**Background**
We supply drives to a large builder of assembly machines and small robots, who reopens our prices every year. It needs an AC servo motor of 400 W with a 60 mm flange. The motor runs from an amplifier in the cabinet, which also holds the stop circuit.

**Goals**
- 1.27 N m rated and 3.82 N m peak, at 2.7 A and 8.1 A from a 200 V class amplifier.
- 3000 rpm rated, 5000 rpm at most.
- Rotor inertia below 0.35 kg cm², for short cycles.
- Absolute position in 16 bits a turn, true within 0.05°, sent as serial data. Turns stay counted on a backup battery.
- 15,000 h of bearing life at 3000 rpm, with 245 N across the shaft 17.5 mm before the flange face and 74 N along it.
- Bearings can be changed without disturbing the winding.
- Works cost below €90, falling 3% a year, at 20,000 motors a year.

**Constraints**
- Mounting: 60 mm square flange, spigot 50 h7 and 3 high, four M5 screws on a 70 mm circle, tightened from behind.
- Shaft end 14 h6, its tip 30 mm before the flange face, with key DIN 6885 A 5 × 5 × 20 and an M5 thread in its end.
- At most 140 mm behind the flange face and 50 mm above the axis. Motors stand side by side at 70 mm pitch.
- At most 2.0 kg with cables.
- Plugs about 300 mm from the motor: four-way, 6.35 pitch, for power and earth; six-way, shielded, for position.
- A pull or twist on a cable must not reach its connections.
- IP55, except at the shaft and plugs; surroundings up to 40 °C.
- The maker machines, winds and assembles. Regional suppliers offer castings, forgings, sheet metal, profiles, plastics, rubber, electronics, magnets and plating.

The designer's answer:

**Slim rotor or short motor**

Torque grows with rotor diameter squared times length, and inertia with the fourth power of diameter times length. The rotor is 28.2 mm across and its stack 55 mm long. The sixteen magnets, 72 g at a radius of 12.2 mm, give 0.11 kg cm²; the core with the shaft in it, 160 g, gives 0.10; rings and shaft ends bring the total to about 0.28.

A rotor 1.2 times as wide could be 0.7 times as long, but its inertia rises 1.44 times, to 0.40, over the limit. One of 0.85 times the width needs 21 mm more stack and takes the motor to 146 mm, also over.

**Turning 2.7 A into 1.27 N m**

Eight poles keep the flux of each pole small, so the yoke can be thin: 2.5 mm at its narrowest. Four poles would need about twice that, inside the same 56 mm stator.

There are twelve separate teeth, each wound before the ring is closed. A one-piece ring costs less to stack, but a winding needle in its 2 mm slot mouths needs a free lane between the coils. Here only folded film parts them near the mouths.

Each tooth carries 184 turns of 0.29 mm wire, and four coils in parallel make a phase. With an estimated 0.31 mWb a tooth, the phase voltage at 200 Hz is 0.31 mWb × 184 × 2π × 200 / √2 = 50.7 V, or 88 V between leads. Torque at 2.7 A is 3 × 50.7 × 2.7 / 314 = 1.31 N m; fewer than 179 turns would miss the rating. At 5000 rpm the back-EMF is 146 V, below the 200 V supply. Saturation leaves an estimated 3.84 N m at 8.1 A.

A coil has 25 m of wire and 6.6 ohm, so a phase has 1.65 ohm. The copper loses 3 × 2.7² × 1.65 = 36 W cold and about 50 W at 120 °C. Filled epoxy fills the space round the coils and helps this heat into the stack and the frame.

The magnets stand in two rows offset by 7.5°, half the 15° cogging period. At 5000 rpm a 4.5 g magnet pulls with only 15 N, or 0.07 MPa on its bond, which structural adhesive holds even when hot. A 0.2 mm glass-fibre band still covers all sixteen in case a bond ages, and leaves a running gap of 0.4 mm.

**A belt pull outside the bearings**

With 245 N at 17.5 mm before the flange, and bearing centres at 7 and 85 mm behind it, the front bearing carries 245 × 102.5 / 78 = 322 N and the rear one 77 N.

Three nested wave washers preload both bearings with 3 × 40 = 120 N. That exceeds the 74 N thrust, so the shaft doesn't cross its end play. An outward pull puts 194 N along the front bearing, and its equivalent load is 0.56 × 322 + 1.7 × 194 = 510 N.

A 6202, rated about 7.65 kN, then lasts (7650 / 510)³ = 3375 million turns, or 18,700 h. Above 143 N of preload it would miss 15,000 h, so the washers' spread must be checked. The slimmer 6002, at 5.6 kN, would give about 7,400 h and fails. A 6000, rated 4.55 kN, floats at the rear; its 247 N gives about 34,700 h. The shaft sees 19 MPa in bending at the groove under the front bearing's rear edge, or 57 with a notch factor of 3, against about 250 in rotating bending, so C45 is enough and no alloy steel is paid for.

**Housing and the price**

A die-cast pot would save one joint, but its deep bore needs draft, and each stack length its own die. I choose a sawn 6063 extrusion between two A380 die castings. In steel the frame would weigh 0.44 kg instead of 0.15.

Reliefs of 10 mm along the corners leave about 0.4 mm round the heads of the M5 screws. Four M3 screws tie the housing together. Each bracket centres on its register, and a dowel in a radial slot clocks it.

The frame is heated to 170 °C and set on the stator: it grows by 56 × 23e-6 × 150 = 0.19 mm against a grip of 0.07. When both run 100 K above room temperature, the frame's extra growth takes 0.067 of that grip, so retaining compound backs it.

**Keeping 200 V off the housing**

Film pouches line the slots, and moulded caps carry the end turns. A ring-shaped board joins the 24 coil ends. Its terminals stand 2.1 mm from the rear bracket's web; my least is 1.5. PET film costs less than polyimide, but holds the winding to about 130 °C, although the resin would stand more.

**Reading 65,536 steps**

A magnet and chip at the shaft's end would be cheapest, but without calibration such sensors err by some tenths of a degree. A resolver doesn't send serial data. So I use a glass disc with nonius tracks of up to 256 lines.

One step at the 12 mm track radius is 0.00115 mm. The disc is centred on the running shaft to 0.005, which is 4 steps or 0.024°. The optical gap is 0.5 mm and isn't adjusted: the pieces' sizes hold it within 0.15, and heat adds 0.08.

**Cables and water**

Plugs on the motor would ease service but add two sealed connectors. The price decides for fixed leads. Both leave from the top, since an outlet on the side would make the motor 72.5 mm wide, too much for the 70 mm pitch.

Under each outlet lies one rubber seal with a bush for the cable. Behind the bush, a crimped ferrule has its flange in a groove of the outlet, against pull, push and twist. A 1 mm foam gasket seals the encoder cover and is squeezed to 0.7; brass sleeves under the screws set that gap. Liquid sealant closes the frame's two joints.

**Processes at 20,000 a year**

Castings get about 0.5 mm of stock, only where they are turned. Sheets are stamped 0.5 thick and interlock in the die; 0.35 would lose less in the iron but needs 157 sheets a tooth instead of 110. Cover, outlets, caps and encoder carrier are moulded with draft, the cover with one slide for its cable seat. Film and foam are die-cut. The shaft is turned, then ground on its seats. Bearings, magnets, wire, optics, screws and plugs are bought.

**Assembly and service**

Teeth are wound, closed to a ring and welded. The board is soldered on, the frame shrunk over, and the winding potted. The front bracket goes on, the power cores are soldered, and the rear bracket closes the housing.

The finished rotor then enters from the front with both bearings on it: the rear one, 26 across, passes the 29 mm stator bore, and the 28.2 mm rotor passes a 30 mm shoulder. A plate with three screws holds it. The encoder, cover and its outlet follow.

**Check against the brief**

- Torque: not shown. The estimates pass by only 3% and, at the peak, 0.5%, and warm magnets lose flux. Both must be computed warm, the turns or stack corrected, then tested.
- Speed: back-EMF leaves 54 V at 5000 rpm, but the coils' resistance and inductance must still be counted; balance to be tested.
- Inertia: met, about 0.28 kg cm² by calculation, against 0.35.
- Position: disc and cores are laid out for 16 bits, battery counting and serial data, but the board's circuit must still be shown; 0.05° to be tested, as centring alone takes 0.024°.
- Bearing life: met by calculation at 120 N of preload, 18,700 h at the front, more at the rear; grease life to be tested.
- Bearing change: met. The winding stays untouched, but the key must come out before the plate, and the disc must be centred and the motor angle stored again.
- Size: met, the loose cables apart. 124.6 mm of 140 behind the flange with the label, 42.5 of 50 above the axis, 60.1 wide for a pitch of 70.
- Mass: estimated 1.8 kg with cables, to be weighed.
- Mounting, shaft end and plugs: met, with the spigot 50 × 3, holes on 70, shaft end 14 × 30 and plugs about 320 mm out.
- Cable pull, IP55 and rated load at 40 °C: to be tested.
- Cost: not costed, so €90 and the yearly 3% stay open until parts are quoted and work is timed. Fixed leads, extruded frame, 0.5 mm sheet, PET film and C45 serve it.

Weak spots still open: blows on the shaft can break the glass disc, no lip seals the shaft, no sensor watches the winding, and a damaged lead means opening the motor. I must ask the buyer whether pulleys are drawn on by the M5 thread and whether the amplifier limits the winding's heat.

design.py (build123d, millimetres) builds the pieces and their assembly, and ends with product, the parts list, where each made piece names the folder of its shop programs. Its other words: bodies: what moves as one, the first standing still; joins: how the copies of a body hold; joints: a tree, each at 0 in the pose drawn; cables: drawn only; order: each copy with the way it comes from, and how far; show: about six seconds of the product at work; in_place: wound, tied or threaded where it sits; yearly: how many are made in a year; spec: the ratings, loads, sizes and flows of such a product; drives: what moves each axis; tools: tool points with their payload. Part 1 of 2:

FILE: design.py
"""AC servo motor: 400 W, 3000 rpm, 60 mm flange, 12 teeth and 8 poles, with a 16-bit optical encoder."""
import math

from build123d import *


# The motor's own frame: z runs along the shaft from the flange face to the rear, y is up.
BASE = (Align.CENTER, Align.CENTER, Align.MIN)
TOP = (Align.CENTER, Align.CENTER, Align.MAX)
LEAD = 0.3  # lead-in of seats and spigots
STOCK = 0.5  # machining stock on die castings
DRAFT, CORE_DRAFT, LEAST_DRAFT = 1, 3, 0.5
SHUT_OFF = 4  # lean of the faces on which a mould's halves shut


def polar(radius, angle):
    return (radius * math.cos(math.radians(angle)), radius * math.sin(math.radians(angle)))


def spots(radius, count, first):
    return [polar(radius, first + 360 * k / count) for k in range(count)]


# Body
SIDE = 60
HALF = SIDE / 2
RELIEF, RELIEF_R, EDGE_R = 10, 5, 1.5  # corner reliefs give a key its way to the mounting screws
FRAME_FROM, FRAME_TO, REAR_FACE, LENGTH = 11.5, 88, 91.5, 124.5
SEAM = 0.4
PRY_W, PRY_GAP, PRY_DEEP = 6.5, 0.7, 1.3
TIES = [(16, 26), (-26, 16), (-16, -26), (26, -16)]  # M3 tie screws
TIE_D, TIE_HOLE, TIE_L, TIE_SEAT, TIE_SEAT_D, TIE_TAP = 3, 3.4, 85, 90.5, 6, 7
DOWEL_AT, DOWEL_D, DOWEL_L, DOWEL_OUT, DOWEL_PLAY, DOWEL_GRIP = (-16, 26), 3, 8, 3, 0.03, 0.02  # clocks each bracket
DOWEL_SLOT, DOWEL_SLOT_DEEP = 3.6, 3.5  # radial in each bracket, so that the register alone centres it
FRONT_REGISTER_H, REAR_REGISTER_H, REGISTER_PLAY = 2.2, 2.5, 0.03  # H7/g6
FRONT_END = FRAME_FROM + FRONT_REGISTER_H

# Mounting face, IEC 60072 style: spigot 50 h7, four M5 screws on a circle of 70
FLANGE_T, FLANGE_R, FLANGE_ROOT, FLANGE_EDGE = 6, 3.5, 0.5, 0.3
MOUNTS, MOUNT_D = spots(35, 4, 45), 5.5
SPIGOT_D, SPIGOT_FIT, SPIGOT_BORE, SPIGOT_H = 50, 0.01, 47, 3
PLATE_D, PLATE_T, PLATE_BOSS_D, PLATE_BOSS_H, PLATE_HOLE = 46.6, 1.5, 30, 0.6, 16
PLATE_SCREWS, PLATE_SCREW_D, PLATE_SCREW_L, PLATE_SCREW_HOLE, PLATE_TAP = spots(20.3, 3, 90), 2.5, 6, 2.8, 6

# Bearings 6202 and 6000, sealed, clearance C3: bore, outside, width. The rear one passes through the stator's bore
FRONT_BEARING, REAR_BEARING, SEAT_PLAY = (15, 35, 11), (10, 26, 8), 0.01
FRONT_RACE, REAR_RACE = (3.2, 5.6), (2.55, 4.5)  # inner ring's wall, balls' diameter
FRONT_BEARING_AT, REAR_BEARING_AT = PLATE_T, 81
FRONT_BEARING_TO = FRONT_BEARING_AT + FRONT_BEARING[2]
NIP = 0.15  # the outer ring, 11 wide to 0.12 less, stands so far proud of its seat that the plate always clamps it
RECESS_FLOOR = FRONT_BEARING_AT + NIP
WAVES, WAVE_OD, WAVE_ID, WAVE_T, WAVE_H = 3, 25.6, 21.4, 0.3, 1.4  # nested, they give 120 N against the rated thrust of 74 N
WAVE_AT = REAR_BEARING_AT + REAR_BEARING[2]
WAVE_TO = WAVE_AT + WAVE_H + (WAVES - 1) * WAVE_T
FRONT_HUB_D, FRONT_SHOULDER_D, FRONT_POCKET_D, FRONT_WEB = 40.5, 30, 50, 4
SPARE_LOBES, LOBE_CORE_D, TIE_CORE_D, DOWEL_CORE_D, POCKET_R = [(-26, -16), (16, -26), (26, 16)], 4, 2.4, 2.7, 0.8  # cored for even walls
FRONT_REGISTER_D = 55  # its step to the stator's seat is the stator's stop
REAR_HUB_D, REAR_RING_BORE, REAR_WEB_AT, REAR_SHAFT_HOLE = 30.6, 51.6, 87, 10.5
PILOT_D, PILOT_TOP, NOSE_D, NOSE_PLAY, NOSE_TOP = 41.8, 93.3, 17, 0.04, 95.3  # centre the cover and the encoder
BOSS_D, REAR_BOSSES, REAR_BOSS_FROM = 5.6, spots(23.6, 4, 45), 85  # they keep the cover's tapped holes blind
EARTH_AT, EARTH_D, EARTH_L, EARTH_WASHERS = (-18.9, 0), 3, 6, 1
EARTH_FACE, EARTH_SEAT_W = 88.3, 6.35  # a milled seat, free of paint, which also keeps the tag from turning
TAG_RING, TAG_HOLE, TAG_T, TAG_W, TAG_REACH, TAG_EYE = 5.5, 3.2, 0.3, 3, 10.5, 1.4

# Stator
TEETH, STATOR_D, STATOR_BORE, STATOR_GRIP = 12, 56, 29, 0.07
SHEET, SHEETS, STACK_FROM = 0.5, 110, 20.5
STACK = SHEET * SHEETS
STACK_TO = STACK_FROM + STACK
SECTOR = 180 / TEETH
TOOTH_ANGLES = [SECTOR + 2 * SECTOR * k for k in range(TEETH)]  # a slot lies under the outlet
TOOTH_W, SHOE_BACK, YOKE_FACE, SLOT_MOUTH, SLOT_R = 4.6, 15.8, 24.6, 2, 0.4
TONGUE_AT, TONGUE_R = 26.7, 0.55
PEG_AT, PEG_D, PEG_L, PEG_PLAY = 25.8, 1.5, 2, 0.15
LOCKS, LOCK_D, LOCK_H = [(18, 0), (23, 0)], 1.2, 0.25  # half-sheared pegs, by which the die presses each sheet on the one before
# Insulation: the way from the wire round the film to earthed metal is 1.5 at least, and two films part the phases in a slot
LINER_T, LINER_END, LINER_CUFF, LINER_EAR, EAR_W = 0.2, 14.4, 1.8, 4.3, 9.5
COIL_FROM, COIL_TO = SHOE_BACK + LINER_T, YOKE_FACE - LINER_T
COIL_SIDE, COIL_END, WIRE_D = 2.7, 3.1, 0.34  # nine layers of wire, nested in the slot and crossing at the ends
CAP_FLOOR, CAP_FLOOR_R, CAP_LIP, CAP_LIP_W, CAP_LIP_H = 2, 0.2, 0.9, 6.6, 4.3
CAP_R, CAP_BACK_W, CAP_BACK_H, CAP_POST_W, CAP_POST_H = 27.2, 11.6, 5.3, 2, 6.1  # the posts hold the board's live metal 2 clear of the rear bracket
PINS, PIN_D, PIN_L, PIN_FOOT, PIN_GRIP = [(25.5, 2.15), (25.5, -2.15)], 0.8, 5, 2.5, 0.01  # their pads stay 1.7 clear of the frame
WRAP_D, WRAP_H = 1.5, 0.7
RING_D, RING_BORE, RING_T, RING_AT, RING_HOLE = 53.6, 36, 1, STACK_TO + CAP_POST_H, 1
TERMINALS = [polar(21.5, 90 - 2 * SECTOR * k) for k in (-1, 0, 1)]  # U, V, W, each over a slot
TERMINAL_D, TERMINAL_STEM, TERMINAL_H, TERMINAL_RIM, TERMINAL_HOLE = 2.6, 1.4, 2.3, 0.4, 1.5
RESIN_STEP_D, RESIN_STEP_H = 33, 1.4  # room for the rear bracket's hub

# Rotor. Shaft end 14 h6 x 30 with a key DIN 6885 A 5 x 5 x 20
SHAFT_D, SHAFT_FIT, SHAFT_OUT, SHAFT_CHAMFER = 14, 0.005, 30, 0.5
COLLAR_AT = -2  # a pulley with a bore chamfer of 1 stops here, 0.6 clear of the plate
KEY_W, KEY_L, KEY_DEEP, KEY_AT, KEY_GRIP = 5, 20, 3, -17.5, 0.03  # keyway P9
END_TAP_D, END_TAP = 5, 10
SHOULDER_D, CORE_SEAT_D, REAR_SHOULDER_D, NECK_D, STUB_D, STUB_TO = 18.5, 16, 13, 9.6, 8, 105
JOURNAL_GRIP, CORE_GRIP, STUB_PLAY = 0.004, 0.025, 0.02  # journals k5
UNDERCUT_W, UNDERCUT = 1.3, 0.2  # run-outs for the grinding wheel
POLES, CORE_D, MAGNET_T, MAGNET_EDGE, MAGNET_ARC, SKEW, BOND = 8, 21.8, 3, 1.2, 43, 7.5, 0.02
BAND_D, BAND_GRIP = 28.2, 0.06  # wound on under tension; it leaves an air gap of 0.4
BALANCE_D, BALANCE_T = 27, 4  # end rings that locate the magnets and are drilled in balancing
ROTOR_FROM, ROTOR_TO = STACK_FROM - BALANCE_T, STACK_TO + BALANCE_T

# Encoder
HUB_D, HUB_AT, DISC_AT, HUB_SPIGOT_D, HUB_SPIGOT_H = 15.5, 96, 104.5, 10, 1.5  # the hub stops on the shaft's shoulder
SET_SCREW_AT, SET_SCREW_D, SET_SCREW_L, FLAT_AT, FLAT_W = 100, 3, 4, 3.5, 4.8
DISC_D, DISC_T, TRACK_R, DISC_PLAY = 29, 1, 12, 0.1  # the play lets the tracks be centred on the running shaft
OPTIC_GAP = 0.5  # for 256 lines; the pieces' sizes hold it to 0.15, and heat adds 0.08
OPTIC_AT = polar(TRACK_R, 180)
MASK, RECEIVER = (4.4, 4.4, 0.3), (5, 5, 1.5)
ENCODER_BOARD_D, ENCODER_BOARD_BORE, ENCODER_BOARD_HOLE, BOARD_T = 40.8, 6, 2.6, 1.6
ENCODER_BOARD_AT = DISC_AT + DISC_T + OPTIC_GAP + MASK[2] + RECEIVER[2]
ENCODER_R, POST_ANGLE = 17.6, 30
POSTS, POST_D, POST_PILOT, POST_SCREW_L = spots(ENCODER_R, 3, POST_ANGLE), 4.4, 1.9, 9.5
POST_PILOT_L, POST_CORE_L = 8.6, 4.4
LOCATOR_ANGLE, LOCATOR_D, LOCATOR_HOLE, LOCATOR_SLOT, PILLAR_D = 166, 1.95, 2, 2.6, 3.2  # two pegs locate the board: a hole by the receiver, a slot opposite
LOCATORS = spots(ENCODER_R, 2, LOCATOR_ANGLE)
CARRIER_SCREWS, CARRIER_SCREW_D, CARRIER_SCREW_L, CARRIER_HOLE, CARRIER_TAP = spots(ENCODER_R, 3, 90), 2, 6, 2.3, 4.8
CARRIER_D, CARRIER_T = 41, 2
GUARD_BORE, GUARD_T, GUARD_ARC, GUARD_TOP = 31, 1.6, 30, 106
LAMP_AT, LAMP_FLOOR, TOWER_D, TOWER_TOP, LAMP_SEAT_D, LAMP_HOLE, LEAD_WAY = 98.5, 94.3, 6.2, 103, 3.9, 3.2, 1.6
SOCKET_W, SOCKET_H, SOCKET_END, SOCKET_WALL, SOCKET_PITCH, PLUG_OUT = 3.2, 4.2, 0.9, 0.5, 1.25, 1.5
SOCKET_AT, SOCKET_WAYS, LAMP_SOCKET_AT, LAMP_WAYS = (0, 13), 6, (-16.8, -4), 2

# Encoder cover
COVER_FLANGE_TO = 95.5
COVER_GASKET_T, COVER_GAP, COVER_WALL = 1, 0.7, 1.6  # closed-cell foam, squeezed 30% by about 110 N
LIMITER_D, LIMITER_GRIP = 4, 0.04  # brass sleeves take the screws' force and set the gap
COVER_AT = REAR_FACE + COVER_GAP
COVER_FILLET = COVER_WALL / 2  # inside, between the barrel and its end wall
BARREL_D, BARREL_DRAFT, BARREL_EDGE, BARREL_ROOT = 51, 0.7, 1.2, 0.4
SCALLOP_AT, SCALLOP_R, SCALLOP_BLEND = 26.2, 3.5, 3
COVER_SCREW_R = 25.6
COVER_SCREWS, COVER_SCREW_D, COVER_SCREW_L, COVER_HOLE, COVER_TAP = spots(COVER_SCREW_R, 4, 45), 2.5, 8, 2.8, 4.7
SEAT_W, SEAT_FOOT, SEAT_TOP, SEAT_FROM, SEAT_R, SEAT_EDGE, STEP_TOP = 23, 19, 28.3, 107.5, 2.5, 0.5, 26
NUT_WINDOW, NUT_ROOF, NUT_AF, NUT_T = (5, 2.4), 26.3, 4, 1.6
WIRE_HOLE, ROOM_ROOF, STEP_ROOM_TO = (6.4, 9), 22.2, 112.9
HEAD_POCKET_TO = 93.9  # room for the tie screws' heads

# Cable outlets. Their frame: z is up, y runs to the rear, the origin lies between the two screws. Outlines give one side.
SEAL_T, SEAL_GAP, SEAL_WINDOW_R, PAD_D, OUTLET_SCREW_D, OUTLET_HOLE, SEMS_WASHERS = 1, 0.8, 1.7, 4.2, 2, 2.3, 0.8
BUSH_L, BUSH_WALL, BUSH_SQUEEZE, BUSH_GRIP, CABLE_PLAY = 2.6, 1.15, 0.25, 0.2, 0.1  # the outlet's saddle squeezes the bush on its cable
FERRULE_L, FERRULE_T, CRIMP = 5, 0.6, 0.6  # crimped to a hexagon on the jacket behind the bush
ANCHOR_T, ANCHOR_WING, ANCHOR_PLAY, ANCHOR_AT = 1, 2, 0.15, BUSH_L + 0.3  # its flange lies in a groove of the outlet, against pull, push and twist
POWER_AT, POWER_SCREW_X, POWER_SCREW_L, POWER_CABLE_D, POWER_CABLE_Z = 79.5, 11, 8, 7.6, 4.4
POWER_FOOT, POWER_FOOT_H = [(9.2, -11), (13.7, -3), (13.7, 4.9), (9.8, 7.6)], 2.9
POWER_HOOD = [(6.9, -11), (8.3, -3.9), (7.5, -3.2), (7.5, 1.6), (9, 3.3), (13.7, 3.5), *POWER_FOOT[2:]]
POWER_H, POWER_NOSE_H, POWER_NOSE_TO, POWER_NOSE_R = 11.7, 10.4, -4.5, 2
POWER_NOTCH = (3, 0.3, 0.8)
POWER_ROOM, POWER_ROOF = [(6, -4), (6, 2.4), (8.8, 4.7), (8.8, 6.1)], 1.3
POWER_BUSH = (POWER_CABLE_D, POWER_CABLE_Z, -9.5)  # bore, height of its axis, front face
WINDOW, WINDOW_AT, WINDOW_R = (15.6, 8.4), 81.5, 2.5  # the cores' way into the frame
GROMMET_BORE, GROMMET_H, GROMMET_PLAY = (14, 6.8), 1.9, 0.1  # the seal lines it
SIGNAL_AT, SIGNAL_SCREW_X, SIGNAL_SCREW_L, SIGNAL_CABLE_D, SIGNAL_CABLE_Z = 116.3, 7, 10, 5.5, 3.8
SIGNAL_FOOT, SIGNAL_FOOT_H = [(4.4, -10), (9.3, -6.2), (9.3, 1), (7.2, 6.5)], 3.8
SIGNAL_HOOD = [*SIGNAL_FOOT[:2], (9.3, -1.6), (7.2, 0.6), SIGNAL_FOOT[3]]
SIGNAL_H, SIGNAL_SCALLOP_R = 8.8, 2.4
SIGNAL_ROOM, SIGNAL_ROOF = [(3.2, -2.5), (3.2, 2), (5.7, 3.7), (5.7, 5.1)], 1.3
SIGNAL_CORE_AT, SIGNAL_CORE_D = -4.7, 2  # the shoulders are cored for even walls
SIGNAL_BUSH = (SIGNAL_CABLE_D, SIGNAL_CABLE_Z, -8.5)

# Labels, plugs and cores
LABEL_T, RATING_LABEL, RATING_AT, WARNING_LABEL = 0.1, (42, 24), (28.5, 66.3), (22, 30)
POWER_PLUG, PLUG_PITCH, SILO_D, SILO_L, PLUG_TAB = (26.8, 22, 8), 6.35, 5.8, 16, (12.6, 1.6, 3.5)
POWER_PLUG_AT, POWER_PLUG_TURN = (74, 54.7), -12
SIGNAL_PLUG_H, SIGNAL_SHELL, SIGNAL_PLUG_L = 10, (10.4, 9.5, 5.4), 34
SIGNAL_PLUG_AT, SIGNAL_PLUG_TURN = (46.2, 55.5), -10
SLEEVE_D, SLEEVE_L, SLEEVE_AT, SLEEVE_TURN = 8.6, 14, (62.6, 9.5, 7), -16
CORE_WIRE_D, SIGNAL_WIRE_D = 2, 0.9


# Sketches that several pieces share

def body_outline(z=0):
    with BuildSketch(Plane.XY.offset(z)) as outline:
        Rectangle(SIDE, SIDE)
        with GridLocations(SIDE, SIDE, 2, 2):
            RectangleRounded(2 * RELIEF, 2 * RELIEF, RELIEF_R, mode=Mode.SUBTRACT)
        fillet([v for v in outline.vertices() if max(abs(v.X), abs(v.Y)) > HALF - 0.01], EDGE_R)
    return outline.sketch


def section(points):
    """A half section of (radius, z) points, to revolve about z."""
    with BuildSketch(Plane.XZ) as half:
        Polygon(*points, align=None)
    return half.sketch


def ring_section(bore, outside, z0, z1):
    """A drafted ring that stands on z0 and has its sizes at z1."""
    slope = (z1 - z0) * math.tan(math.radians(DRAFT))
    return section([(bore / 2 - slope, z0), (outside / 2 + slope, z0), (outside / 2, z1), (bore / 2, z1)])


def both_sides(side, radius):
    """A symmetric outline from the points of one side, with round corners."""
    with BuildSketch() as outline:
        Polygon(*side, *[(-x, y) for x, y in reversed(side)], align=None)
        fillet(outline.vertices(), radius)
    return outline.sketch


def drafted(outline, height, angle=DRAFT):
    """An outline, raised with mould draft."""
    with BuildPart() as prism:
        extrude(outline, amount=height)
        draft(prism.faces() - prism.faces().filter_by(Plane.XY), Plane.XY.offset(outline.center().Z), angle)
    return prism.part


def dowel_slot(z):
    with BuildSketch(Plane.XY.offset(z)) as slot:
        with Locations(DOWEL_AT):
            SlotOverall(DOWEL_SLOT, DOWEL_D + DOWEL_PLAY, rotation=math.degrees(math.atan2(DOWEL_AT[1], DOWEL_AT[0])))
    return slot.sketch


def at(points, z):
    return [(x, y, z) for x, y in points]


def facing_front(points, z):
    return [Location((x, y, z), (180, 0, 0)) for x, y in points]


# Housing

def flange_outline(z):
    with BuildSketch(Plane.XY.offset(z)) as outline:
        RectangleRounded(SIDE, SIDE, FLANGE_R)
    return outline.sketch


def front_casting():
    joint, end = FRAME_FROM + STOCK, FRONT_END
    with BuildPart() as casting:
        # flange and body are blended at their root, then trimmed to the square
        with Locations((0, 0, -STOCK)):
            Box(SIDE + RELIEF, SIDE + RELIEF, FLANGE_T + STOCK, align=BASE)
        extrude(body_outline(-STOCK), amount=joint + STOCK, taper=DRAFT)
        fillet(casting.faces().filter_by(Plane.XY).sort_by(Axis.Z)[1].inner_wires()[0].edges(), FLANGE_ROOT)
        extrude(flange_outline(-STOCK), amount=joint + STOCK, taper=DRAFT, mode=Mode.INTERSECT)
        with BuildSketch(Plane.XY.offset(joint)):
            Circle(FRONT_REGISTER_D / 2 + STOCK)
        extrude(amount=end - joint, taper=CORE_DRAFT)
        with BuildSketch(Plane.XY.offset(-STOCK).reverse()):
            Circle(SPIGOT_D / 2 + STOCK + 0.15)
        extrude(amount=SPIGOT_H, taper=CORE_DRAFT)
        # cored recess and bearing bore
        recess, bore, floor = SPIGOT_BORE / 2 - STOCK, FRONT_BEARING[1] / 2 - 0.3, RECESS_FLOOR - STOCK
        shoulder, hole = FRONT_BEARING_TO - STOCK, FRONT_SHOULDER_D / 2 - STOCK
        revolve(section([(0, -SPIGOT_H - STOCK), (recess + 0.1, -SPIGOT_H - STOCK), (recess - 0.15, floor), (bore, floor), (bore - 0.5, shoulder), (hole, shoulder), (hole - 0.15, end), (0, end)]), Axis.Z, mode=Mode.SUBTRACT)
        # three pockets between the bosses of the plate's screws
        with BuildSketch(Plane.XY.offset(end)) as pockets:
            Circle(FRONT_POCKET_D / 2)
            Circle(FRONT_HUB_D / 2, mode=Mode.SUBTRACT)
            with PolarLocations(FRONT_HUB_D / 2, len(PLATE_SCREWS), 90):
                Rectangle(2 * BOSS_D, BOSS_D, mode=Mode.SUBTRACT)
            fillet(pockets.vertices(), 1.8)
        extrude([-f for f in pockets.sketch.faces()], amount=end - PLATE_T - FRONT_WEB, taper=CORE_DRAFT, mode=Mode.SUBTRACT)
        fillet(casting.faces().filter_by(Plane.XY).filter_by(lambda f: abs(f.center().Z - PLATE_T - FRONT_WEB) < 0.01).edges(), POCKET_R)
        for places, d in ((SPARE_LOBES, LOBE_CORE_D), (TIES, TIE_CORE_D), ([DOWEL_AT], DOWEL_CORE_D)):
            with Locations(*at(places, joint)):
                Cone(d / 2 - 0.4, d / 2, TIE_TAP + STOCK, align=TOP, mode=Mode.SUBTRACT)
        with Locations((HALF, 0, FRAME_FROM - PRY_GAP), (-HALF, 0, FRAME_FROM - PRY_GAP)):
            Box(2 * PRY_DEEP, PRY_W, PRY_GAP + STOCK, align=BASE, mode=Mode.SUBTRACT)
    return casting.part


def front_face_cut():
    """The turned line on the mounting side, from the rim inward."""
    spigot, recess, seat = (SPIGOT_D - SPIGOT_FIT) / 2, SPIGOT_BORE / 2, (FRONT_BEARING[1] + SEAT_PLAY) / 2
    outside = [(spigot, 0), (spigot, LEAD - SPIGOT_H), (spigot - LEAD, -SPIGOT_H)]
    inside = [(recess + LEAD, -SPIGOT_H), (recess, LEAD - SPIGOT_H), (recess, RECESS_FLOOR), (seat + LEAD, RECESS_FLOOR), (seat, RECESS_FLOOR + LEAD),
              (seat, FRONT_BEARING_TO), (FRONT_SHOULDER_D / 2, FRONT_BEARING_TO), (FRONT_SHOULDER_D / 2, FRONT_END + STOCK)]
    return outside, inside


def front_register_cut():
    r = (FRONT_REGISTER_D - REGISTER_PLAY) / 2
    return [(r, FRAME_FROM), (r, FRONT_END - LEAD), (r - LEAD, FRONT_END)]


def make_front_bracket():
    outside, inside = front_face_cut()
    register = front_register_cut()
    with BuildPart() as bracket:
        add(front_casting())
        revolve(section([(SIDE, 0), *outside, *inside, (0, inside[-1][1]), (0, -FLANGE_T), (SIDE, -FLANGE_T)]), Axis.Z, mode=Mode.SUBTRACT)
        revolve(section([(SIDE, FRAME_FROM), *register, (SIDE, register[-1][1])]), Axis.Z, mode=Mode.SUBTRACT)
        chamfer(bracket.faces().filter_by(Plane.XY).sort_by_distance((HALF, 0, 0))[0].outer_wire().edges(), FLANGE_EDGE)
        with Locations(*MOUNTS):
            Hole(MOUNT_D / 2)
        with Locations(*facing_front(PLATE_SCREWS, RECESS_FLOOR)):
            Hole(PLATE_SCREW_D / 2, PLATE_TAP)
        with Locations(*at(TIES, FRAME_FROM)):
            Hole(TIE_D / 2, TIE_TAP)
        extrude(dowel_slot(FRAME_FROM), amount=-DOWEL_SLOT_DEEP, mode=Mode.SUBTRACT)
    return bracket.part


def frame_bore():
    """The bored line, from the rear to the front."""
    seat, register = (STATOR_D - STATOR_GRIP) / 2, FRONT_REGISTER_D / 2
    return [(seat + LEAD, FRAME_TO), (seat, FRAME_TO - LEAD), (seat, STACK_FROM), (register, STACK_FROM), (register, FRAME_FROM + STOCK), (register + STOCK, FRAME_FROM)]


def make_frame():
    top = Plane((0, HALF, 0), x_dir=(1, 0, 0), z_dir=(0, 1, 0))
    with BuildPart() as frame:
        extrude(body_outline(FRAME_FROM), amount=FRAME_TO - FRAME_FROM)
        chamfer(frame.faces().filter_by(Plane.XY).edges(), SEAM)
        revolve(section([(0, FRAME_TO), *frame_bore(), (0, FRAME_FROM)]), Axis.Z, mode=Mode.SUBTRACT)
        with Locations(*TIES):
            Hole(TIE_HOLE / 2, 2 * FRAME_TO)
        with Locations((*DOWEL_AT, FRAME_TO), *facing_front([DOWEL_AT], FRAME_FROM)):
            Hole((DOWEL_D - DOWEL_GRIP) / 2, DOWEL_L - DOWEL_OUT + 0.5)
        with BuildSketch(top):
            with Locations((0, -WINDOW_AT)):
                RectangleRounded(*WINDOW, WINDOW_R)
            with Locations((POWER_SCREW_X, -POWER_AT), (-POWER_SCREW_X, -POWER_AT)):
                Circle(OUTLET_SCREW_D / 2)
        extrude(amount=-RELIEF, mode=Mode.SUBTRACT)
    return frame.part


def rear_casting():
    joint, end, floor = FRAME_TO - STOCK, FRAME_TO - REAR_REGISTER_H, WAVE_TO - STOCK
    with BuildPart() as casting:
        extrude(body_outline(joint), amount=REAR_FACE + STOCK - joint, taper=DRAFT)
        with BuildSketch(Plane.XY.offset(REAR_FACE + STOCK)):
            Circle(PILOT_D / 2 + STOCK)
        extrude(amount=PILOT_TOP - REAR_FACE, taper=CORE_DRAFT)
        with BuildSketch(Plane.XY.offset(PILOT_TOP + STOCK)):
            Circle(NOSE_D / 2 + STOCK)
        extrude(amount=NOSE_TOP - PILOT_TOP, taper=CORE_DRAFT)
        register, ring, hub = STATOR_D / 2 + STOCK, REAR_RING_BORE / 2, REAR_HUB_D / 2
        revolve(section([(0, joint), (register + 0.1, joint), (register, end), (ring, end), (ring - 0.1, REAR_WEB_AT), (hub + 0.3, REAR_WEB_AT), (hub, REAR_BEARING_AT), (0, REAR_BEARING_AT)]), Axis.Z)
        with Locations(*at(REAR_BOSSES, joint)):
            Cone(BOSS_D / 2, BOSS_D / 2 + 0.15, joint - REAR_BOSS_FROM, align=TOP)
        bore, hole = REAR_BEARING[1] / 2 - 0.3, REAR_SHAFT_HOLE / 2 - STOCK
        revolve(section([(0, REAR_BEARING_AT), (bore, REAR_BEARING_AT), (bore - 0.5, floor), (hole, floor), (hole - 0.25, NOSE_TOP + STOCK), (0, NOSE_TOP + STOCK)]), Axis.Z, mode=Mode.SUBTRACT)
        with Locations((HALF, 0, FRAME_TO + PRY_GAP), (-HALF, 0, FRAME_TO + PRY_GAP)):
            Box(2 * PRY_DEEP, PRY_W, PRY_GAP + STOCK, align=TOP, mode=Mode.SUBTRACT)
    return casting.part


def rear_cuts():
    """The turned lines, each from the rim inward: register, bearing seat, encoder side."""
    r, end, seat = (STATOR_D - STATOR_GRIP - REGISTER_PLAY) / 2, FRAME_TO - REAR_REGISTER_H, (REAR_BEARING[1] + SEAT_PLAY) / 2
    nose = (NOSE_D - NOSE_PLAY) / 2
    register = [(r, FRAME_TO), (r, end + STOCK), (r - STOCK, end)]
    bore = [(seat + STOCK, REAR_BEARING_AT), (seat, REAR_BEARING_AT + STOCK), (seat, WAVE_TO), (REAR_SHAFT_HOLE / 2, WAVE_TO), (REAR_SHAFT_HOLE / 2, NOSE_TOP + 1)]
    pilots = [(PILOT_D / 2, REAR_FACE), (PILOT_D / 2, PILOT_TOP - LEAD), (PILOT_D / 2 - LEAD, PILOT_TOP), (nose, PILOT_TOP), (nose, NOSE_TOP - LEAD), (nose - LEAD, NOSE_TOP)]
    return register, bore, pilots


def make_rear_bracket():
    register, bore, pilots = rear_cuts()
    with BuildPart() as bracket:
        add(rear_casting())
        revolve(section([(SIDE, FRAME_TO), *register, (SIDE, register[-1][1])]), Axis.Z, mode=Mode.SUBTRACT)
        revolve(section([(0, REAR_BEARING_AT), *bore, (0, bore[-1][1])]), Axis.Z, mode=Mode.SUBTRACT)
        revolve(section([(SIDE, REAR_FACE), *pilots, (0, NOSE_TOP), (0, LENGTH), (SIDE, LENGTH)]), Axis.Z, mode=Mode.SUBTRACT)
        with Locations(*at(TIES, REAR_FACE)):
            CounterBoreHole(TIE_HOLE / 2, TIE_SEAT_D / 2, REAR_FACE - TIE_SEAT, RELIEF)
        with Locations(*at(COVER_SCREWS, REAR_FACE)):
            Hole(COVER_SCREW_D / 2, COVER_TAP)
        with Locations(*at(CARRIER_SCREWS, PILOT_TOP)):
            Hole(CARRIER_SCREW_D / 2, CARRIER_TAP)
        with BuildSketch(Plane.XY.offset(EARTH_FACE)):
            with Locations((EARTH_AT[0], EARTH_AT[1] + TAG_REACH / 2)):
                SlotCenterToCenter(TAG_REACH, EARTH_SEAT_W, rotation=90)
        extrude(amount=REAR_WEB_AT - EARTH_FACE, mode=Mode.SUBTRACT)
        with Locations((*EARTH_AT, PILOT_TOP)):
            Hole(EARTH_D / 2, PILOT_TOP - EARTH_FACE)
        extrude(dowel_slot(REAR_FACE), amount=FRAME_TO - REAR_FACE, mode=Mode.SUBTRACT)
    return bracket.part


def make_bearing_plate():
    """Its rim clamps the front bearing's outer ring; the boss clears the inner ring. z points toward the shaft's tip."""
    r, top = PLATE_BOSS_D / 2, PLATE_T + PLATE_BOSS_H
    with BuildPart() as plate:
        revolve(section([(PLATE_HOLE / 2, PLATE_BOSS_H), (r, PLATE_BOSS_H), (r + PLATE_BOSS_H, 0), (PLATE_D / 2, 0), (PLATE_D / 2, PLATE_T),
                         (r + PLATE_BOSS_H, PLATE_T), (r, top), (PLATE_HOLE / 2, top)]), Axis.Z)
        with Locations(*PLATE_SCREWS):
            Hole(PLATE_SCREW_HOLE / 2)
    return plate.part


# Stator. A tooth's frame: x points outward along the tooth, z along the stack.

def slot_side(x, gap):
    """The point at x that lies that far short of the slot's middle."""
    angle = math.radians(SECTOR)
    return (x, x * math.tan(angle) - gap / math.cos(angle))


def tooth_outline():
    with BuildSketch() as tooth:
        Circle(STATOR_D / 2)
        Circle(STATOR_BORE / 2, mode=Mode.SUBTRACT)
        Polygon((0, 0), polar(SIDE, -SECTOR), polar(SIDE, SECTOR), align=None, mode=Mode.INTERSECT)
        with Locations(*[((SHOE_BACK + YOKE_FACE) / 2, side * (TOOTH_W + RELIEF) / 2) for side in (1, -1)]):
            RectangleRounded(YOKE_FACE - SHOE_BACK, RELIEF, SLOT_R, mode=Mode.SUBTRACT)
        with PolarLocations(SHOE_BACK, 2, -SECTOR, 4 * SECTOR):
            Rectangle(TOOTH_W, SLOT_MOUTH, mode=Mode.SUBTRACT)
        with Locations(polar(TONGUE_AT, SECTOR)):
            Circle(TONGUE_R - BOND)
        with Locations(polar(TONGUE_AT, -SECTOR)):
            Circle(TONGUE_R, mode=Mode.SUBTRACT)
        with Locations((PEG_AT, 0)):
            Circle(PEG_D / 2, mode=Mode.SUBTRACT)
    return tooth.sketch


def make_lamination():
    with BuildPart() as lamination:
        extrude(tooth_outline(), amount=SHEET)
        with Locations(*at(LOCKS, SHEET)):
            Cylinder(LOCK_D / 2, LOCK_H, align=BASE)
        with Locations(*LOCKS):
            Cylinder(LOCK_D / 2, LOCK_H, align=BASE, mode=Mode.SUBTRACT)
    return lamination.part


def liner_line():
    """The middle of the film: lip, shoe leg, web, yoke leg, flap."""
    half, lip = LINER_T / 2, 2 * LINER_T
    shoe, web, yoke = SHOE_BACK + half, TOOTH_W / 2 + half, YOKE_FACE - half
    with BuildLine() as line:
        FilletPolyline(slot_side(LINER_END, lip), slot_side(shoe, lip), (shoe, web), (yoke, web), slot_side(yoke, half), slot_side(LINER_END, half), radius=SLOT_R - half)
    return line.wire()


def make_slot_liner():
    """A pouch round one side of the coil. Its cuffs lap over the caps; its flap stands open for winding, is then folded on the lip, and parts the phases."""
    line = liner_line()
    with BuildPart() as liner:
        with BuildSketch(Plane(line @ 0, x_dir=(0, 0, 1), z_dir=line % 0)):
            Rectangle(STACK + 2 * LINER_CUFF, LINER_T)
        sweep(path=line)
        with BuildSketch(Plane(line @ 1, x_dir=(0, 0, 1), z_dir=line % 1)):
            Rectangle(STACK + 2 * LINER_EAR, LINER_T)
        extrude(amount=-EAR_W)  # ears between the end turns
    return liner.part


def make_tooth_cap():
    """Carries the end turns between two walls that overtop them; the rear one holds the coil's pins and the connection board."""
    with BuildPart() as cap:
        with BuildSketch(Plane.YZ.offset(SHOE_BACK - CAP_LIP / 2)) as floor:
            Rectangle(TOOTH_W, CAP_FLOOR, align=(Align.CENTER, Align.MIN))
            fillet(floor.vertices().group_by(Axis.Y)[-1], CAP_FLOOR_R)
        extrude(amount=YOKE_FACE - SHOE_BACK + CAP_LIP)
        with BuildSketch():
            with Locations((SHOE_BACK - CAP_LIP / 2, 0)):
                Rectangle(CAP_LIP, CAP_LIP_W)
        extrude(amount=CAP_LIP_H, taper=LEAST_DRAFT)
        with BuildSketch() as back:
            Circle(CAP_R)
            with Locations((YOKE_FACE, 0)):
                Rectangle(RELIEF, CAP_BACK_W, align=(Align.MIN, Align.CENTER), mode=Mode.INTERSECT)
        add(drafted(back.sketch, CAP_BACK_H, LEAST_DRAFT))
        with BuildSketch(Plane.XY.offset(CAP_BACK_H)):
            with Locations((PEG_AT, 0)):
                Rectangle(CAP_POST_W, CAP_POST_W)
        extrude(amount=CAP_POST_H - CAP_BACK_H, taper=DRAFT)
        with Locations((PEG_AT, 0)):
            Cylinder((PEG_D - PEG_PLAY) / 2, PEG_L, align=TOP)
        chamfer(cap.faces().sort_by(Axis.Z)[0].edges(), LEAD)
        with Locations(*LOCKS):
            Cylinder(LOCK_D / 2 + PEG_PLAY, LOCK_H + PEG_PLAY, align=BASE, mode=Mode.SUBTRACT)
        with Locations(*at(PINS, CAP_BACK_H)):
            Hole((PIN_D - PIN_GRIP) / 2, CAP_BACK_H - PIN_FOOT)
    return cap.part


def make_coil():
    """184 turns in layers of 24, 24, 24, 24, 24, 22, 19, 15 and 8, with each end wrapped round a pin. z = 0 is the middle of the stack."""
    wide, long, top = TOOTH_W + 2 * LINER_T, STACK + 2 * CAP_FLOOR, STACK / 2 + CAP_BACK_H
    full = (wide / 2 + COIL_SIDE - slot_side(0, LINER_T)[1]) / math.tan(math.radians(SECTOR))  # from here outward the slot has room for all layers
    with BuildPart() as coil:
        with BuildSketch(Plane.YZ.offset(full)) as turns:
            RectangleRounded(wide + 2 * COIL_SIDE, long + 2 * COIL_END, COIL_SIDE + CAP_FLOOR_R)
        extrude(amount=COIL_TO - full)
        extrude(turns.sketch, amount=COIL_FROM - full, taper=SECTOR)
        with BuildSketch(Plane.YZ):
            RectangleRounded(wide, long, CAP_FLOOR_R)
        extrude(amount=HALF, mode=Mode.SUBTRACT)
        chamfer([e for face in coil.faces().filter_by(Plane.YZ) for e in face.inner_wires()[0].edges()], SLOT_R - LINER_T)
        with Locations(*at(PINS, top)):
            Cylinder(WRAP_D / 2, WRAP_H, align=BASE)
        for x, y in PINS:
            with BuildLine() as lead:
                FilletPolyline((x, y, top + WIRE_D), (COIL_TO - WIRE_D, y, top + WIRE_D), (COIL_TO - WIRE_D, y, top - WRAP_H), radius=WIRE_D)
            with BuildSketch(Plane.YZ.offset(x)):
                with Locations((y, top + WIRE_D)):
                    Circle(WIRE_D / 2)
            sweep(path=lead.line)
        with Locations(*at(PINS, top)):
            Cylinder(PIN_D / 2 + BOND, WRAP_H, align=BASE, mode=Mode.SUBTRACT)
    return coil.part


def make_pin(d, length):
    with BuildPart() as pin:
        Cylinder(d / 2, length, align=BASE)
        chamfer(pin.edges().filter_by(GeomType.CIRCLE), d / 10)
    return pin.part


def make_coil_pin():
    return make_pin(PIN_D, PIN_L)


def pin_spots(tooth):
    return [polar(math.hypot(x, y), TOOTH_ANGLES[tooth] + math.degrees(math.atan2(y, x))) for x, y in PINS]


def make_connection_board():
    with BuildPart() as board:
        with BuildSketch():
            Circle(RING_D / 2)
            Circle(RING_BORE / 2, mode=Mode.SUBTRACT)
            with Locations(*[p for k in range(TEETH) for p in pin_spots(k)]):
                Circle(RING_HOLE / 2, mode=Mode.SUBTRACT)
            with Locations(*TERMINALS):
                Circle(TERMINAL_HOLE / 2, mode=Mode.SUBTRACT)
        extrude(amount=RING_T)
    return board.part


def make_terminal():
    """A turret for one core. Its shank ends within the board, so that nothing points at the end turns."""
    r, stem, top = TERMINAL_D / 2, TERMINAL_STEM / 2, TERMINAL_H - TERMINAL_RIM
    with BuildPart() as terminal:
        revolve(section([(0, 0.1 - RING_T), (stem, 0.1 - RING_T), (stem, 0), (r, 0), (r, TERMINAL_RIM), (stem, TERMINAL_RIM), (stem, top), (r, top), (r, TERMINAL_H), (0, TERMINAL_H)]), Axis.Z)
    return terminal.part


def make_stator_resin():
    """Poured round a mandrel in the bore, up to the connection board, with the frame's window and screw holes plugged. z = 0 is the middle of the stack."""
    bore, step, front, rear, yoke = STATOR_BORE / 2, RESIN_STEP_D / 2, FRONT_REGISTER_D / 2, (STATOR_D - STATOR_GRIP) / 2, YOKE_FACE + LINER_T
    half, end = STACK / 2, STACK / 2 + CAP_POST_H
    liner, cap = make_slot_liner(), make_tooth_cap()
    with BuildPart() as sector:
        room = section([(bore - 1, -end), (front, -end), (front, -half), (yoke, -half), (yoke, half), (rear, half), (rear, end), (bore - 1, end)])
        revolve(room.rotate(Axis.Z, -SECTOR), Axis.Z, 2 * SECTOR)
        extrude(tooth_outline(), amount=half, both=True, mode=Mode.SUBTRACT)
        for turn in TOOTH_ENDS:
            add([turn * liner, turn * Pos(0, 0, half) * cap], mode=Mode.SUBTRACT)
        add(make_coil(), mode=Mode.SUBTRACT)
        with Locations(*at(PINS, half + PIN_FOOT)):
            Cylinder(PIN_D / 2 + BOND, PIN_L, align=BASE, mode=Mode.SUBTRACT)
    with BuildPart() as resin:
        with PolarLocations(0, TEETH, TOOTH_ANGLES[0]):
            add(sector.solids().sort_by(SortBy.VOLUME)[-1])
        revolve(section([(0, -end), (bore + STOCK, -end), (bore, STOCK - end), (bore, end - RESIN_STEP_H), (step, end - RESIN_STEP_H), (step, end), (0, end)]), Axis.Z, mode=Mode.SUBTRACT)
    return resin.part


# Rotor

def shaft_seats():
    """The ground seats: diameter, from, to."""
    return {"end": (SHAFT_D - SHAFT_FIT, -SHAFT_OUT, COLLAR_AT), "front": (FRONT_BEARING[0] + JOURNAL_GRIP, COLLAR_AT, FRONT_BEARING_TO),
            "core": (CORE_SEAT_D + CORE_GRIP, ROTOR_FROM, ROTOR_TO), "rear": (REAR_BEARING[0] + JOURNAL_GRIP, REAR_BEARING_AT, WAVE_AT + STOCK),
            "stub": (STUB_D - STUB_PLAY, HUB_AT, STUB_TO)}


def shaft_line(stock=0):
    """The shaft's outline from the tip to the rear, with that much stock on the ground seats."""
    end, front, core, rear, stub = (d / 2 + stock for d, _, _ in shaft_seats().values())
    shoulder, back, neck, c = SHOULDER_D / 2, REAR_SHOULDER_D / 2, NECK_D / 2, SHAFT_CHAMFER
    return [(end - c - stock, -SHAFT_OUT), (end, c + stock - SHAFT_OUT), (end, COLLAR_AT), (front - LEAD, COLLAR_AT), (front, COLLAR_AT + LEAD),
            (front, FRONT_BEARING_TO), (shoulder, FRONT_BEARING_TO), (shoulder, ROTOR_FROM), (core, ROTOR_FROM), (core, ROTOR_TO), (back, REAR_BEARING_AT),
            (rear, REAR_BEARING_AT), (rear, WAVE_AT), (neck, WAVE_AT + c), (neck, HUB_AT), (stub, HUB_AT),
            (stub, STUB_TO - c - stock), (stub - c - stock, STUB_TO)]


def shaft_undercuts():
    """Grooves at the ground shoulders: root diameter, from."""
    seats = shaft_seats()
    return [(round(seats["front"][0]) - 2 * UNDERCUT, FRONT_BEARING_TO - UNDERCUT_W)] + [(round(seats[k][0]) - 2 * UNDERCUT, seats[k][1]) for k in ("core", "rear", "stub")]


def make_shaft():
    with BuildPart() as shaft:
        revolve(section([(0, -SHAFT_OUT), *shaft_line(), (0, STUB_TO)]), Axis.Z)
        for d, z in shaft_undercuts():
            revolve(section([(d / 2, z), (d, z), (d, z + UNDERCUT_W), (d / 2, z + UNDERCUT_W)]), Axis.Z, mode=Mode.SUBTRACT)
        with Locations(*facing_front([(0, 0)], -SHAFT_OUT)):
            CounterSinkHole(END_TAP_D / 2, END_TAP_D / 2 + LEAD, END_TAP, 90)
        with BuildSketch(Plane.ZX.offset(SHAFT_D / 2 - KEY_DEEP)):
            with Locations((KEY_AT, 0)):
                SlotOverall(KEY_L, KEY_W - KEY_GRIP)
        extrude(amount=KEY_W, mode=Mode.SUBTRACT)
        with Locations((0, FLAT_AT, SET_SCREW_AT)):
            Box(STUB_D, STUB_D, FLAT_W, align=(Align.CENTER, Align.MIN, Align.CENTER), mode=Mode.SUBTRACT)
    return shaft.part


def make_bush(outside, length):
    with BuildPart() as bush:
        Cylinder(outside / 2, length, align=BASE)
        Hole(CORE_SEAT_D / 2)
        chamfer(bush.edges().filter_by(GeomType.CIRCLE), LEAD)
    return bush.part


def make_rotor_core():
    return make_bush(CORE_D - 2 * BOND, STACK)


def make_balance_ring():
    return make_bush(BALANCE_D, BALANCE_T)


def make_magnet():
    """Loaf-shaped, for a sinusoidal field."""
    r, half = CORE_D / 2, MAGNET_ARC / 2
    with BuildPart() as magnet:
        with BuildSketch():
            with BuildLine():
                ThreePointArc(polar(r, -half), (r, 0), polar(r, half))
                Line(polar(r, half), polar(r + MAGNET_EDGE, half))
                ThreePointArc(polar(r + MAGNET_EDGE, half), (r + MAGNET_T, 0), polar(r + MAGNET_EDGE, -half))
                Line(polar(r + MAGNET_EDGE, -half), polar(r, -half))
            make_face()
        extrude(amount=STACK / 2 - 0.1)
    return magnet.part


def make_tube(bore, outside, length):
    with BuildPart() as tube:
        Cylinder(outside / 2, length, align=BASE)
        Hole(bore / 2)
    return tube.part


def make_magnet_band():
    return make_tube(CORE_D + 2 * MAGNET_T - BAND_GRIP, BAND_D, STACK)


def make_key():
    with BuildPart() as key:
        with BuildSketch():
            SlotOverall(KEY_L, KEY_W)
        extrude(amount=KEY_W)
        chamfer(key.faces().filter_by(Plane.XY).edges(), LEAD)
    return key.part


def make_inner_ring(bore, outside, width, wall, ball):
    with BuildPart() as ring:
        add(make_tube(bore, bore + 2 * wall, width))
        chamfer(ring.edges().filter_by(GeomType.CIRCLE).group_by(SortBy.RADIUS)[0], LEAD)
        with Locations((0, 0, width / 2)):
            Torus((bore + outside) / 4, ball / 2 + BOND, mode=Mode.SUBTRACT)
    return ring.part


def make_outer_ring(bore, outside, width, wall, ball):
    """With its balls and seals."""
    with BuildPart() as ring:
        add(make_tube(bore + 2 * wall + 0.2, outside, width))
        chamfer(ring.edges().filter_by(GeomType.CIRCLE).group_by(SortBy.RADIUS)[-1], LEAD)
        with Locations((0, 0, width / 2)):
            Torus((bore + outside) / 4, ball / 2)
        with Locations((0, 0, 0), (0, 0, width)):
            Cylinder(outside / 2 - 0.85 * wall, 2 * LEAD, mode=Mode.SUBTRACT)
    return ring.part


def wave_line(radius):
    wave = (WAVE_H - WAVE_T) / 2
    return Edge.make_spline([(*polar(radius, a), wave + wave * math.cos(math.radians(3 * a))) for a in range(0, 360, 10)], periodic=True)


def make_wave_washer():
    with BuildPart() as washer:
        extrude(Face.make_surface_from_curves(wave_line(WAVE_ID / 2), wave_line(WAVE_OD / 2)), amount=WAVE_T, dir=(0, 0, 1))
    return washer.part


# Encoder

def hub_line():
    r, spigot, end = HUB_D / 2, HUB_SPIGOT_D / 2, DISC_AT + HUB_SPIGOT_H
    return [(r - LEAD, HUB_AT), (r, HUB_AT + LEAD), (r, DISC_AT), (spigot, DISC_AT), (spigot, end - LEAD), (spigot - LEAD, end)]


def make_encoder_hub():
    line, bore = hub_line(), STUB_D / 2
    with BuildPart() as hub:
        revolve(section([(bore, HUB_AT + LEAD), (bore + LEAD, HUB_AT), *line, (bore, line[-1][1])]), Axis.Z)
        with BuildSketch(Plane.ZX):
            with Locations((SET_SCREW_AT, 0)):
                Circle(SET_SCREW_D / 2)
        extrude(amount=HUB_D, mode=Mode.SUBTRACT)
    return hub.part


def make_code_disc():
    with BuildPart() as disc:
        add(make_tube(HUB_SPIGOT_D + DISC_PLAY, DISC_D, DISC_T))
        with BuildSketch(Plane.XY.offset(DISC_T)):
            with PolarLocations(TRACK_R, 64):
                Rectangle(3, 0.5)
        extrude(amount=-0.05, mode=Mode.SUBTRACT)
    return disc.part


def make_encoder_carrier():
    floor = PILOT_TOP + CARRIER_T
    with BuildPart() as carrier:
        with Locations((0, 0, PILOT_TOP)):
            Cylinder(CARRIER_D / 2, CARRIER_T, align=BASE)
            Hole(NOSE_D / 2)
        chamfer(carrier.faces().sort_by(Axis.Z)[0].inner_wires()[0].edges(), LEAD)
        # three posts for the board, each stiffened by a wall
        for k, post in enumerate(POSTS):
            guard = ring_section(GUARD_BORE, GUARD_BORE + 2 * GUARD_T, floor, GUARD_TOP)
            revolve(guard.rotate(Axis.Z, POST_ANGLE + 120 * k - GUARD_ARC / 2), Axis.Z, GUARD_ARC)
            with Locations((*post, floor)):
                Cone(POST_D / 2 + 0.15, POST_D / 2, ENCODER_BOARD_AT - floor, align=BASE)
        with Locations((*OPTIC_AT, floor)):
            Cone(TOWER_D / 2 + 0.15, TOWER_D / 2, TOWER_TOP - floor, align=BASE)
        with Locations(*at(LOCATORS, floor)):
            Cone(PILLAR_D / 2 + 0.15, PILLAR_D / 2, ENCODER_BOARD_AT - LEAD - floor, align=BASE)
            Cylinder(LOCATOR_D / 2, BOARD_TOP + LEAD - floor, align=BASE)
        chamfer(carrier.edges().group_by(Axis.Z)[-1], LEAD)
        with Locations(*at(CARRIER_SCREWS, floor)):
            Hole(CARRIER_HOLE / 2, CARRIER_T)
        with Locations(*at(POSTS, ENCODER_BOARD_AT)):
            Cone(POST_PILOT / 2 - 0.1, POST_PILOT / 2, POST_PILOT_L, align=TOP, mode=Mode.SUBTRACT)
        with Locations(*at(POSTS, PILOT_TOP)):
            Cone(1.1, 1, POST_CORE_L, align=BASE, mode=Mode.SUBTRACT)
        # the emitter's seat; its legs and their sleeved leads lie on a closed floor, in a groove that runs out to the rim
        with Locations((*OPTIC_AT, LAMP_AT)):
            Cone(LAMP_SEAT_D / 2, LAMP_SEAT_D / 2 + 0.1, TOWER_TOP - LAMP_AT, align=BASE, mode=Mode.SUBTRACT)
            Cone(LAMP_HOLE / 2 - 0.05, LAMP_HOLE / 2 + 0.05, LAMP_AT - LAMP_FLOOR, align=TOP, mode=Mode.SUBTRACT)
        with BuildSketch(Plane.XY.offset(LAMP_FLOOR)):
            with Locations(OPTIC_AT):
                Rectangle(RELIEF, LEAD_WAY, align=(Align.MAX, Align.CENTER))
        extrude(amount=TOWER_TOP - LAMP_FLOOR, taper=-DRAFT, mode=Mode.SUBTRACT)
    return carrier.part


def make_emitter():
    with BuildPart() as led:
        Cylinder(1.5, 5.16, align=BASE)
        fillet(led.edges().sort_by(Axis.Z)[-1], 1.45)
        Cylinder(1.9, 1, align=BASE)
        with Locations((0, 1.25), (0, -1.25)):
            Box(0.5, 0.5, 4, align=TOP)
    return led.part


def make_block(size):
    with BuildPart() as block:
        Box(*size, align=BASE)
    return block.part


def make_encoder_board():
    with BuildPart() as board:
        with BuildSketch():
            Circle(ENCODER_BOARD_D / 2)
            Circle(ENCODER_BOARD_BORE / 2, mode=Mode.SUBTRACT)
            with Locations(*POSTS):
                Circle(ENCODER_BOARD_HOLE / 2, mode=Mode.SUBTRACT)
            with Locations(LOCATORS[0]):
                Circle(LOCATOR_HOLE / 2, mode=Mode.SUBTRACT)
            with Locations(LOCATORS[1]):
                SlotOverall(LOCATOR_SLOT, LOCATOR_HOLE, rotation=LOCATOR_ANGLE, mode=Mode.SUBTRACT)
        extrude(amount=BOARD_T)
    return board.part


def make_board_socket(ways):
    long = ways * SOCKET_PITCH + 2 * SOCKET_END
    with BuildPart() as socket:
        Box(long, SOCKET_W, SOCKET_H, align=BASE)
        with Locations((0, 0, 1)):
            Box(long - 2 * SOCKET_WALL, SOCKET_W - 2 * SOCKET_WALL, SOCKET_H, align=BASE, mode=Mode.SUBTRACT)
            with Locations((SOCKET_PITCH / 2, SOCKET_W / 2)):
                Box(1.2, SOCKET_W, SOCKET_H, align=BASE, mode=Mode.SUBTRACT)  # keyway
    return socket.part

def make_board_plug(ways):
    long, wide, high = ways * SOCKET_PITCH + 2 * (SOCKET_END - SOCKET_WALL), SOCKET_W - 2 * SOCKET_WALL, SOCKET_H - 1 + PLUG_OUT
    with BuildPart() as plug:
        Box(long, wide, high, align=BASE)
        with Locations((SOCKET_PITCH / 2, wide / 2)):
            Box(1, 2 * SOCKET_WALL, high, align=BASE)  # key
        with Locations((0, 0, high)), GridLocations(SOCKET_PITCH, 1, ways, 1):
            Hole(SIGNAL_WIRE_D / 2, PLUG_OUT)
    return plug.part


# Cover and outlets

def barrel_outline(inset=0):
    with BuildSketch(Plane.XY.offset(COVER_AT)) as outline:
        Circle(BARREL_D / 2 - inset)
        with PolarLocations(SCALLOP_AT, 4, 45):
            Circle(SCALLOP_R + inset, mode=Mode.SUBTRACT)
        fillet([v for v in outline.vertices() if min(abs(v.X), abs(v.Y)) > 1], SCALLOP_BLEND - inset)
    return outline.sketch


def step_outline(inset=0):
    with BuildSketch(Plane.XY.offset(COVER_AT)) as outline:
        with Locations((0, STEP_TOP - inset)):
            RectangleRounded(SEAT_W - 2 * inset, STEP_TOP - SEAT_FOOT, 1, align=(Align.CENTER, Align.MAX))
    return outline.sketch


def seat_outline(y, inset):
    with BuildSketch(Plane.ZX.offset(y)) as outline:
        with Locations((LENGTH, 0)):
            RectangleRounded(LENGTH - SEAT_FROM - inset, SEAT_W - 2 * inset, SEAT_R, align=(Align.MAX, Align.CENTER))
    return outline.sketch


def cover_room():
    with BuildPart() as room:
        add(drafted(barrel_outline(COVER_WALL), LENGTH - COVER_WALL - COVER_AT, BARREL_DRAFT))
        with Locations(Location((0, ROOM_ROOF, STEP_ROOM_TO), (DRAFT, 0, 0))):
            Box(SIDE, RELIEF, SIDE, align=(Align.CENTER, Align.MIN, Align.MIN), mode=Mode.SUBTRACT)
        fillet(room.faces().sort_by(Axis.Z)[-1].edges(), COVER_FILLET)
        add(drafted(step_outline(COVER_WALL), STEP_ROOM_TO - COVER_AT, BARREL_DRAFT))
    return room.part


def make_encoder_cover():
    nut_end = SIGNAL_AT - NUT_AF / math.sqrt(3) - 0.05
    with BuildPart() as cover:
        add(drafted(barrel_outline(), LENGTH - COVER_AT, BARREL_DRAFT))
        fillet(cover.faces().sort_by(Axis.Z)[-1].edges(), BARREL_EDGE)
        with BuildPart() as flange:
            extrude(body_outline(COVER_AT), amount=COVER_FLANGE_TO - COVER_AT, taper=DRAFT)
            fillet(flange.faces().sort_by(Axis.Z)[-1].edges(), 0.8)
        fillet([e for e in cover.edges() if abs(e.center().Z - COVER_FLANGE_TO) < 0.01 and math.hypot(e.center().X, e.center().Y) < BARREL_D / 2], BARREL_ROOT)
        add(drafted(step_outline(), STEP_ROOM_TO - COVER_AT, BARREL_DRAFT))
        with BuildPart() as seat:
            loft([seat_outline(SEAT_FOOT, 0), seat_outline(SEAT_TOP, 0.25)])
            fillet(seat.faces().sort_by(Axis.Y)[-1].edges(), SEAT_EDGE)
        add(cover_room(), mode=Mode.SUBTRACT)
        with Locations(*at(COVER_SCREWS, COVER_FLANGE_TO)):
            Hole((LIMITER_D - LIMITER_GRIP) / 2, COVER_FLANGE_TO - COVER_AT)
        with Locations(*at(TIES, COVER_AT)):
            Cylinder(TIE_SEAT_D / 2 - 0.1, HEAD_POCKET_TO - COVER_AT, align=BASE, mode=Mode.SUBTRACT)
        # two windows in the rear face take the outlet's nuts
        for x in (SIGNAL_SCREW_X, -SIGNAL_SCREW_X):
            for z, (wide, high), roof in ((nut_end, (NUT_AF + 0.05, NUT_T + 0.3), NUT_ROOF), (LENGTH, NUT_WINDOW, NUT_ROOF + 0.1)):
                with BuildSketch(Plane.XY.offset(z)):
                    with Locations((x, roof)):
                        Rectangle(wide, high, align=(Align.CENTER, Align.MAX))
            loft(mode=Mode.SUBTRACT)
        with BuildSketch(Plane.ZX.offset(SEAT_TOP)):
            with Locations((SIGNAL_AT, SIGNAL_SCREW_X), (SIGNAL_AT, -SIGNAL_SCREW_X)):
                Circle(OUTLET_HOLE / 2)
        extrude(amount=ROOM_ROOF + 1 - SEAT_TOP, mode=Mode.SUBTRACT)
        for y, inset in ((SEAT_TOP, 0), (SEAT_FOOT + 2, 0.3)):
            with BuildSketch(Plane.ZX.offset(y)):
                with Locations((SIGNAL_AT, 0)):
                    RectangleRounded(WIRE_HOLE[1] - inset, WIRE_HOLE[0] - inset, 1)
        loft(mode=Mode.SUBTRACT)
    return cover.part


def make_limiter():
    with BuildPart() as limiter:
        add(make_tube(COVER_HOLE, LIMITER_D, COVER_FLANGE_TO - REAR_FACE))
        chamfer(limiter.edges().filter_by(GeomType.CIRCLE).group_by(SortBy.RADIUS)[-1], 0.1)
    return limiter.part


def make_cover_gasket():
    with BuildPart() as gasket:
        with BuildSketch():
            add(body_outline())
            Circle(PILOT_D / 2 + 0.1, mode=Mode.SUBTRACT)
            with Locations(*COVER_SCREWS):
                Circle(LIMITER_D / 2 + 0.1, mode=Mode.SUBTRACT)
            for k, tie in enumerate(TIES):
                with Locations(Location(tie, 90 * k)), Locations((3, 3)):
                    RectangleRounded(TIE_SEAT_D + 6, TIE_SEAT_D + 6, TIE_SEAT_D / 2 - 0.1, mode=Mode.SUBTRACT)
        extrude(amount=COVER_GASKET_T)
    return gasket.part


def arch(bush, wall, start, length):
    """A round-topped block about a cable; it starts that far behind the bush's front face."""
    bore, height, front = bush
    r = bore / 2 + wall
    with BuildPart() as block:
        with BuildSketch(Plane.XZ.offset(-front - start)):
            with Locations((0, height)):
                Circle(r)
            Polygon((-r - 0.1, 0), (r + 0.1, 0), (r, height), (-r, height), align=None)
        extrude(amount=-length)
    return block.part


def mouth(bush, front):
    """The opening for a cable in an outlet's front face. Its flanks lean, and so does its end outside that face: there the mould's halves shut"""
    bore, height, inner = bush
    r, lean = bore / 2 + CABLE_PLAY, math.tan(math.radians(SHUT_OFF))
    x, rise = polar(r, SHUT_OFF)
    foot, top = x + (height + rise) * lean, height + r
    with BuildPart() as opening:
        with BuildSketch(Plane.XZ.offset(-inner - 1)):
            with BuildLine():
                Polyline((-x, height + rise), (-foot, 0), (foot, 0), (x, height + rise))
                ThreePointArc((x, height + rise), (0, top), (-x, height + rise))
            make_face()
        extrude(amount=RELIEF)
        split(bisect_by=Plane((0, front, top), z_dir=(0, -1, lean)), keep=Keep.BOTTOM)
    return opening.part


def anchor_size(bush):
    """Width and height of the ferrule's flange, which stands on the seal."""
    bore, height, _ = bush
    return bore + 2 * ANCHOR_WING, 2 * (height - SEAL_T + SEAL_GAP)


def cable_way(bush, foot):
    """The opening by which a cable leaves its outlet, the saddle behind it, and the groove for the ferrule's flange."""
    (wide, high), (_, height, front) = anchor_size(bush), bush
    with BuildSketch() as groove:
        with Locations((0, front + ANCHOR_AT + ANCHOR_T / 2)):
            Rectangle(wide + 2 * ANCHOR_PLAY, ANCHOR_T + 2 * ANCHOR_PLAY)
    return [mouth(bush, foot[0][1]), arch(bush, BUSH_WALL - BUSH_SQUEEZE, 0, ANCHOR_AT + FERRULE_L + ANCHOR_PLAY),
            drafted(groove.sketch, height + (high + ANCHOR_PLAY) / 2, LEAST_DRAFT)]


def power_room():
    with BuildPart() as room:
        add(drafted(both_sides(POWER_ROOM, 0.8), POWER_H - POWER_ROOF))
        add(cable_way(POWER_BUSH, POWER_FOOT))
    return room.part


def power_notch():
    wide, deep, high = POWER_NOTCH
    with BuildSketch() as notch:
        with Locations((0, POWER_FOOT[-1][1])):
            Rectangle(wide, 2 * deep)
    return drafted(notch.sketch, high, SHUT_OFF)


def make_power_outlet():
    with BuildPart() as outlet:
        add(drafted(both_sides(POWER_HOOD, 0.7), POWER_H))
        with BuildSketch(Plane.YZ):
            Polygon((POWER_FOOT[0][1], POWER_NOSE_H), (POWER_NOSE_TO, POWER_H), (POWER_FOOT[0][1], POWER_H), align=None)
        extrude(amount=HALF, both=True, mode=Mode.SUBTRACT)  # the sloping nose
        fillet(outlet.faces().sort_by(Axis.Z)[-1].edges().sort_by(Axis.Y)[0], POWER_NOSE_R)
        fillet(outlet.faces().sort_by(Axis.Z)[-1].edges().sort_by(Axis.Y)[-1], 0.4)  # it runs on all round the top
        add(drafted(both_sides(POWER_FOOT, 0.7), POWER_FOOT_H))
        add([power_room(), power_notch()], mode=Mode.SUBTRACT)
        with GridLocations(2 * POWER_SCREW_X, 1, 2, 1):
            Cylinder(PAD_D / 2, SEAL_GAP, align=TOP)  # the pads set the seal's squeeze
            Hole(OUTLET_HOLE / 2)
    return outlet.part


def signal_room():
    with BuildPart() as room:
        add(drafted(both_sides(SIGNAL_ROOM, 0.8), SIGNAL_H - SIGNAL_ROOF))
        add(cable_way(SIGNAL_BUSH, SIGNAL_FOOT))
        with Locations((SIGNAL_SCREW_X, SIGNAL_CORE_AT), (-SIGNAL_SCREW_X, SIGNAL_CORE_AT)):
            Cone(SIGNAL_CORE_D / 2, SIGNAL_CORE_D / 2 - 0.1, SIGNAL_H - SIGNAL_ROOF, align=BASE)
    return room.part
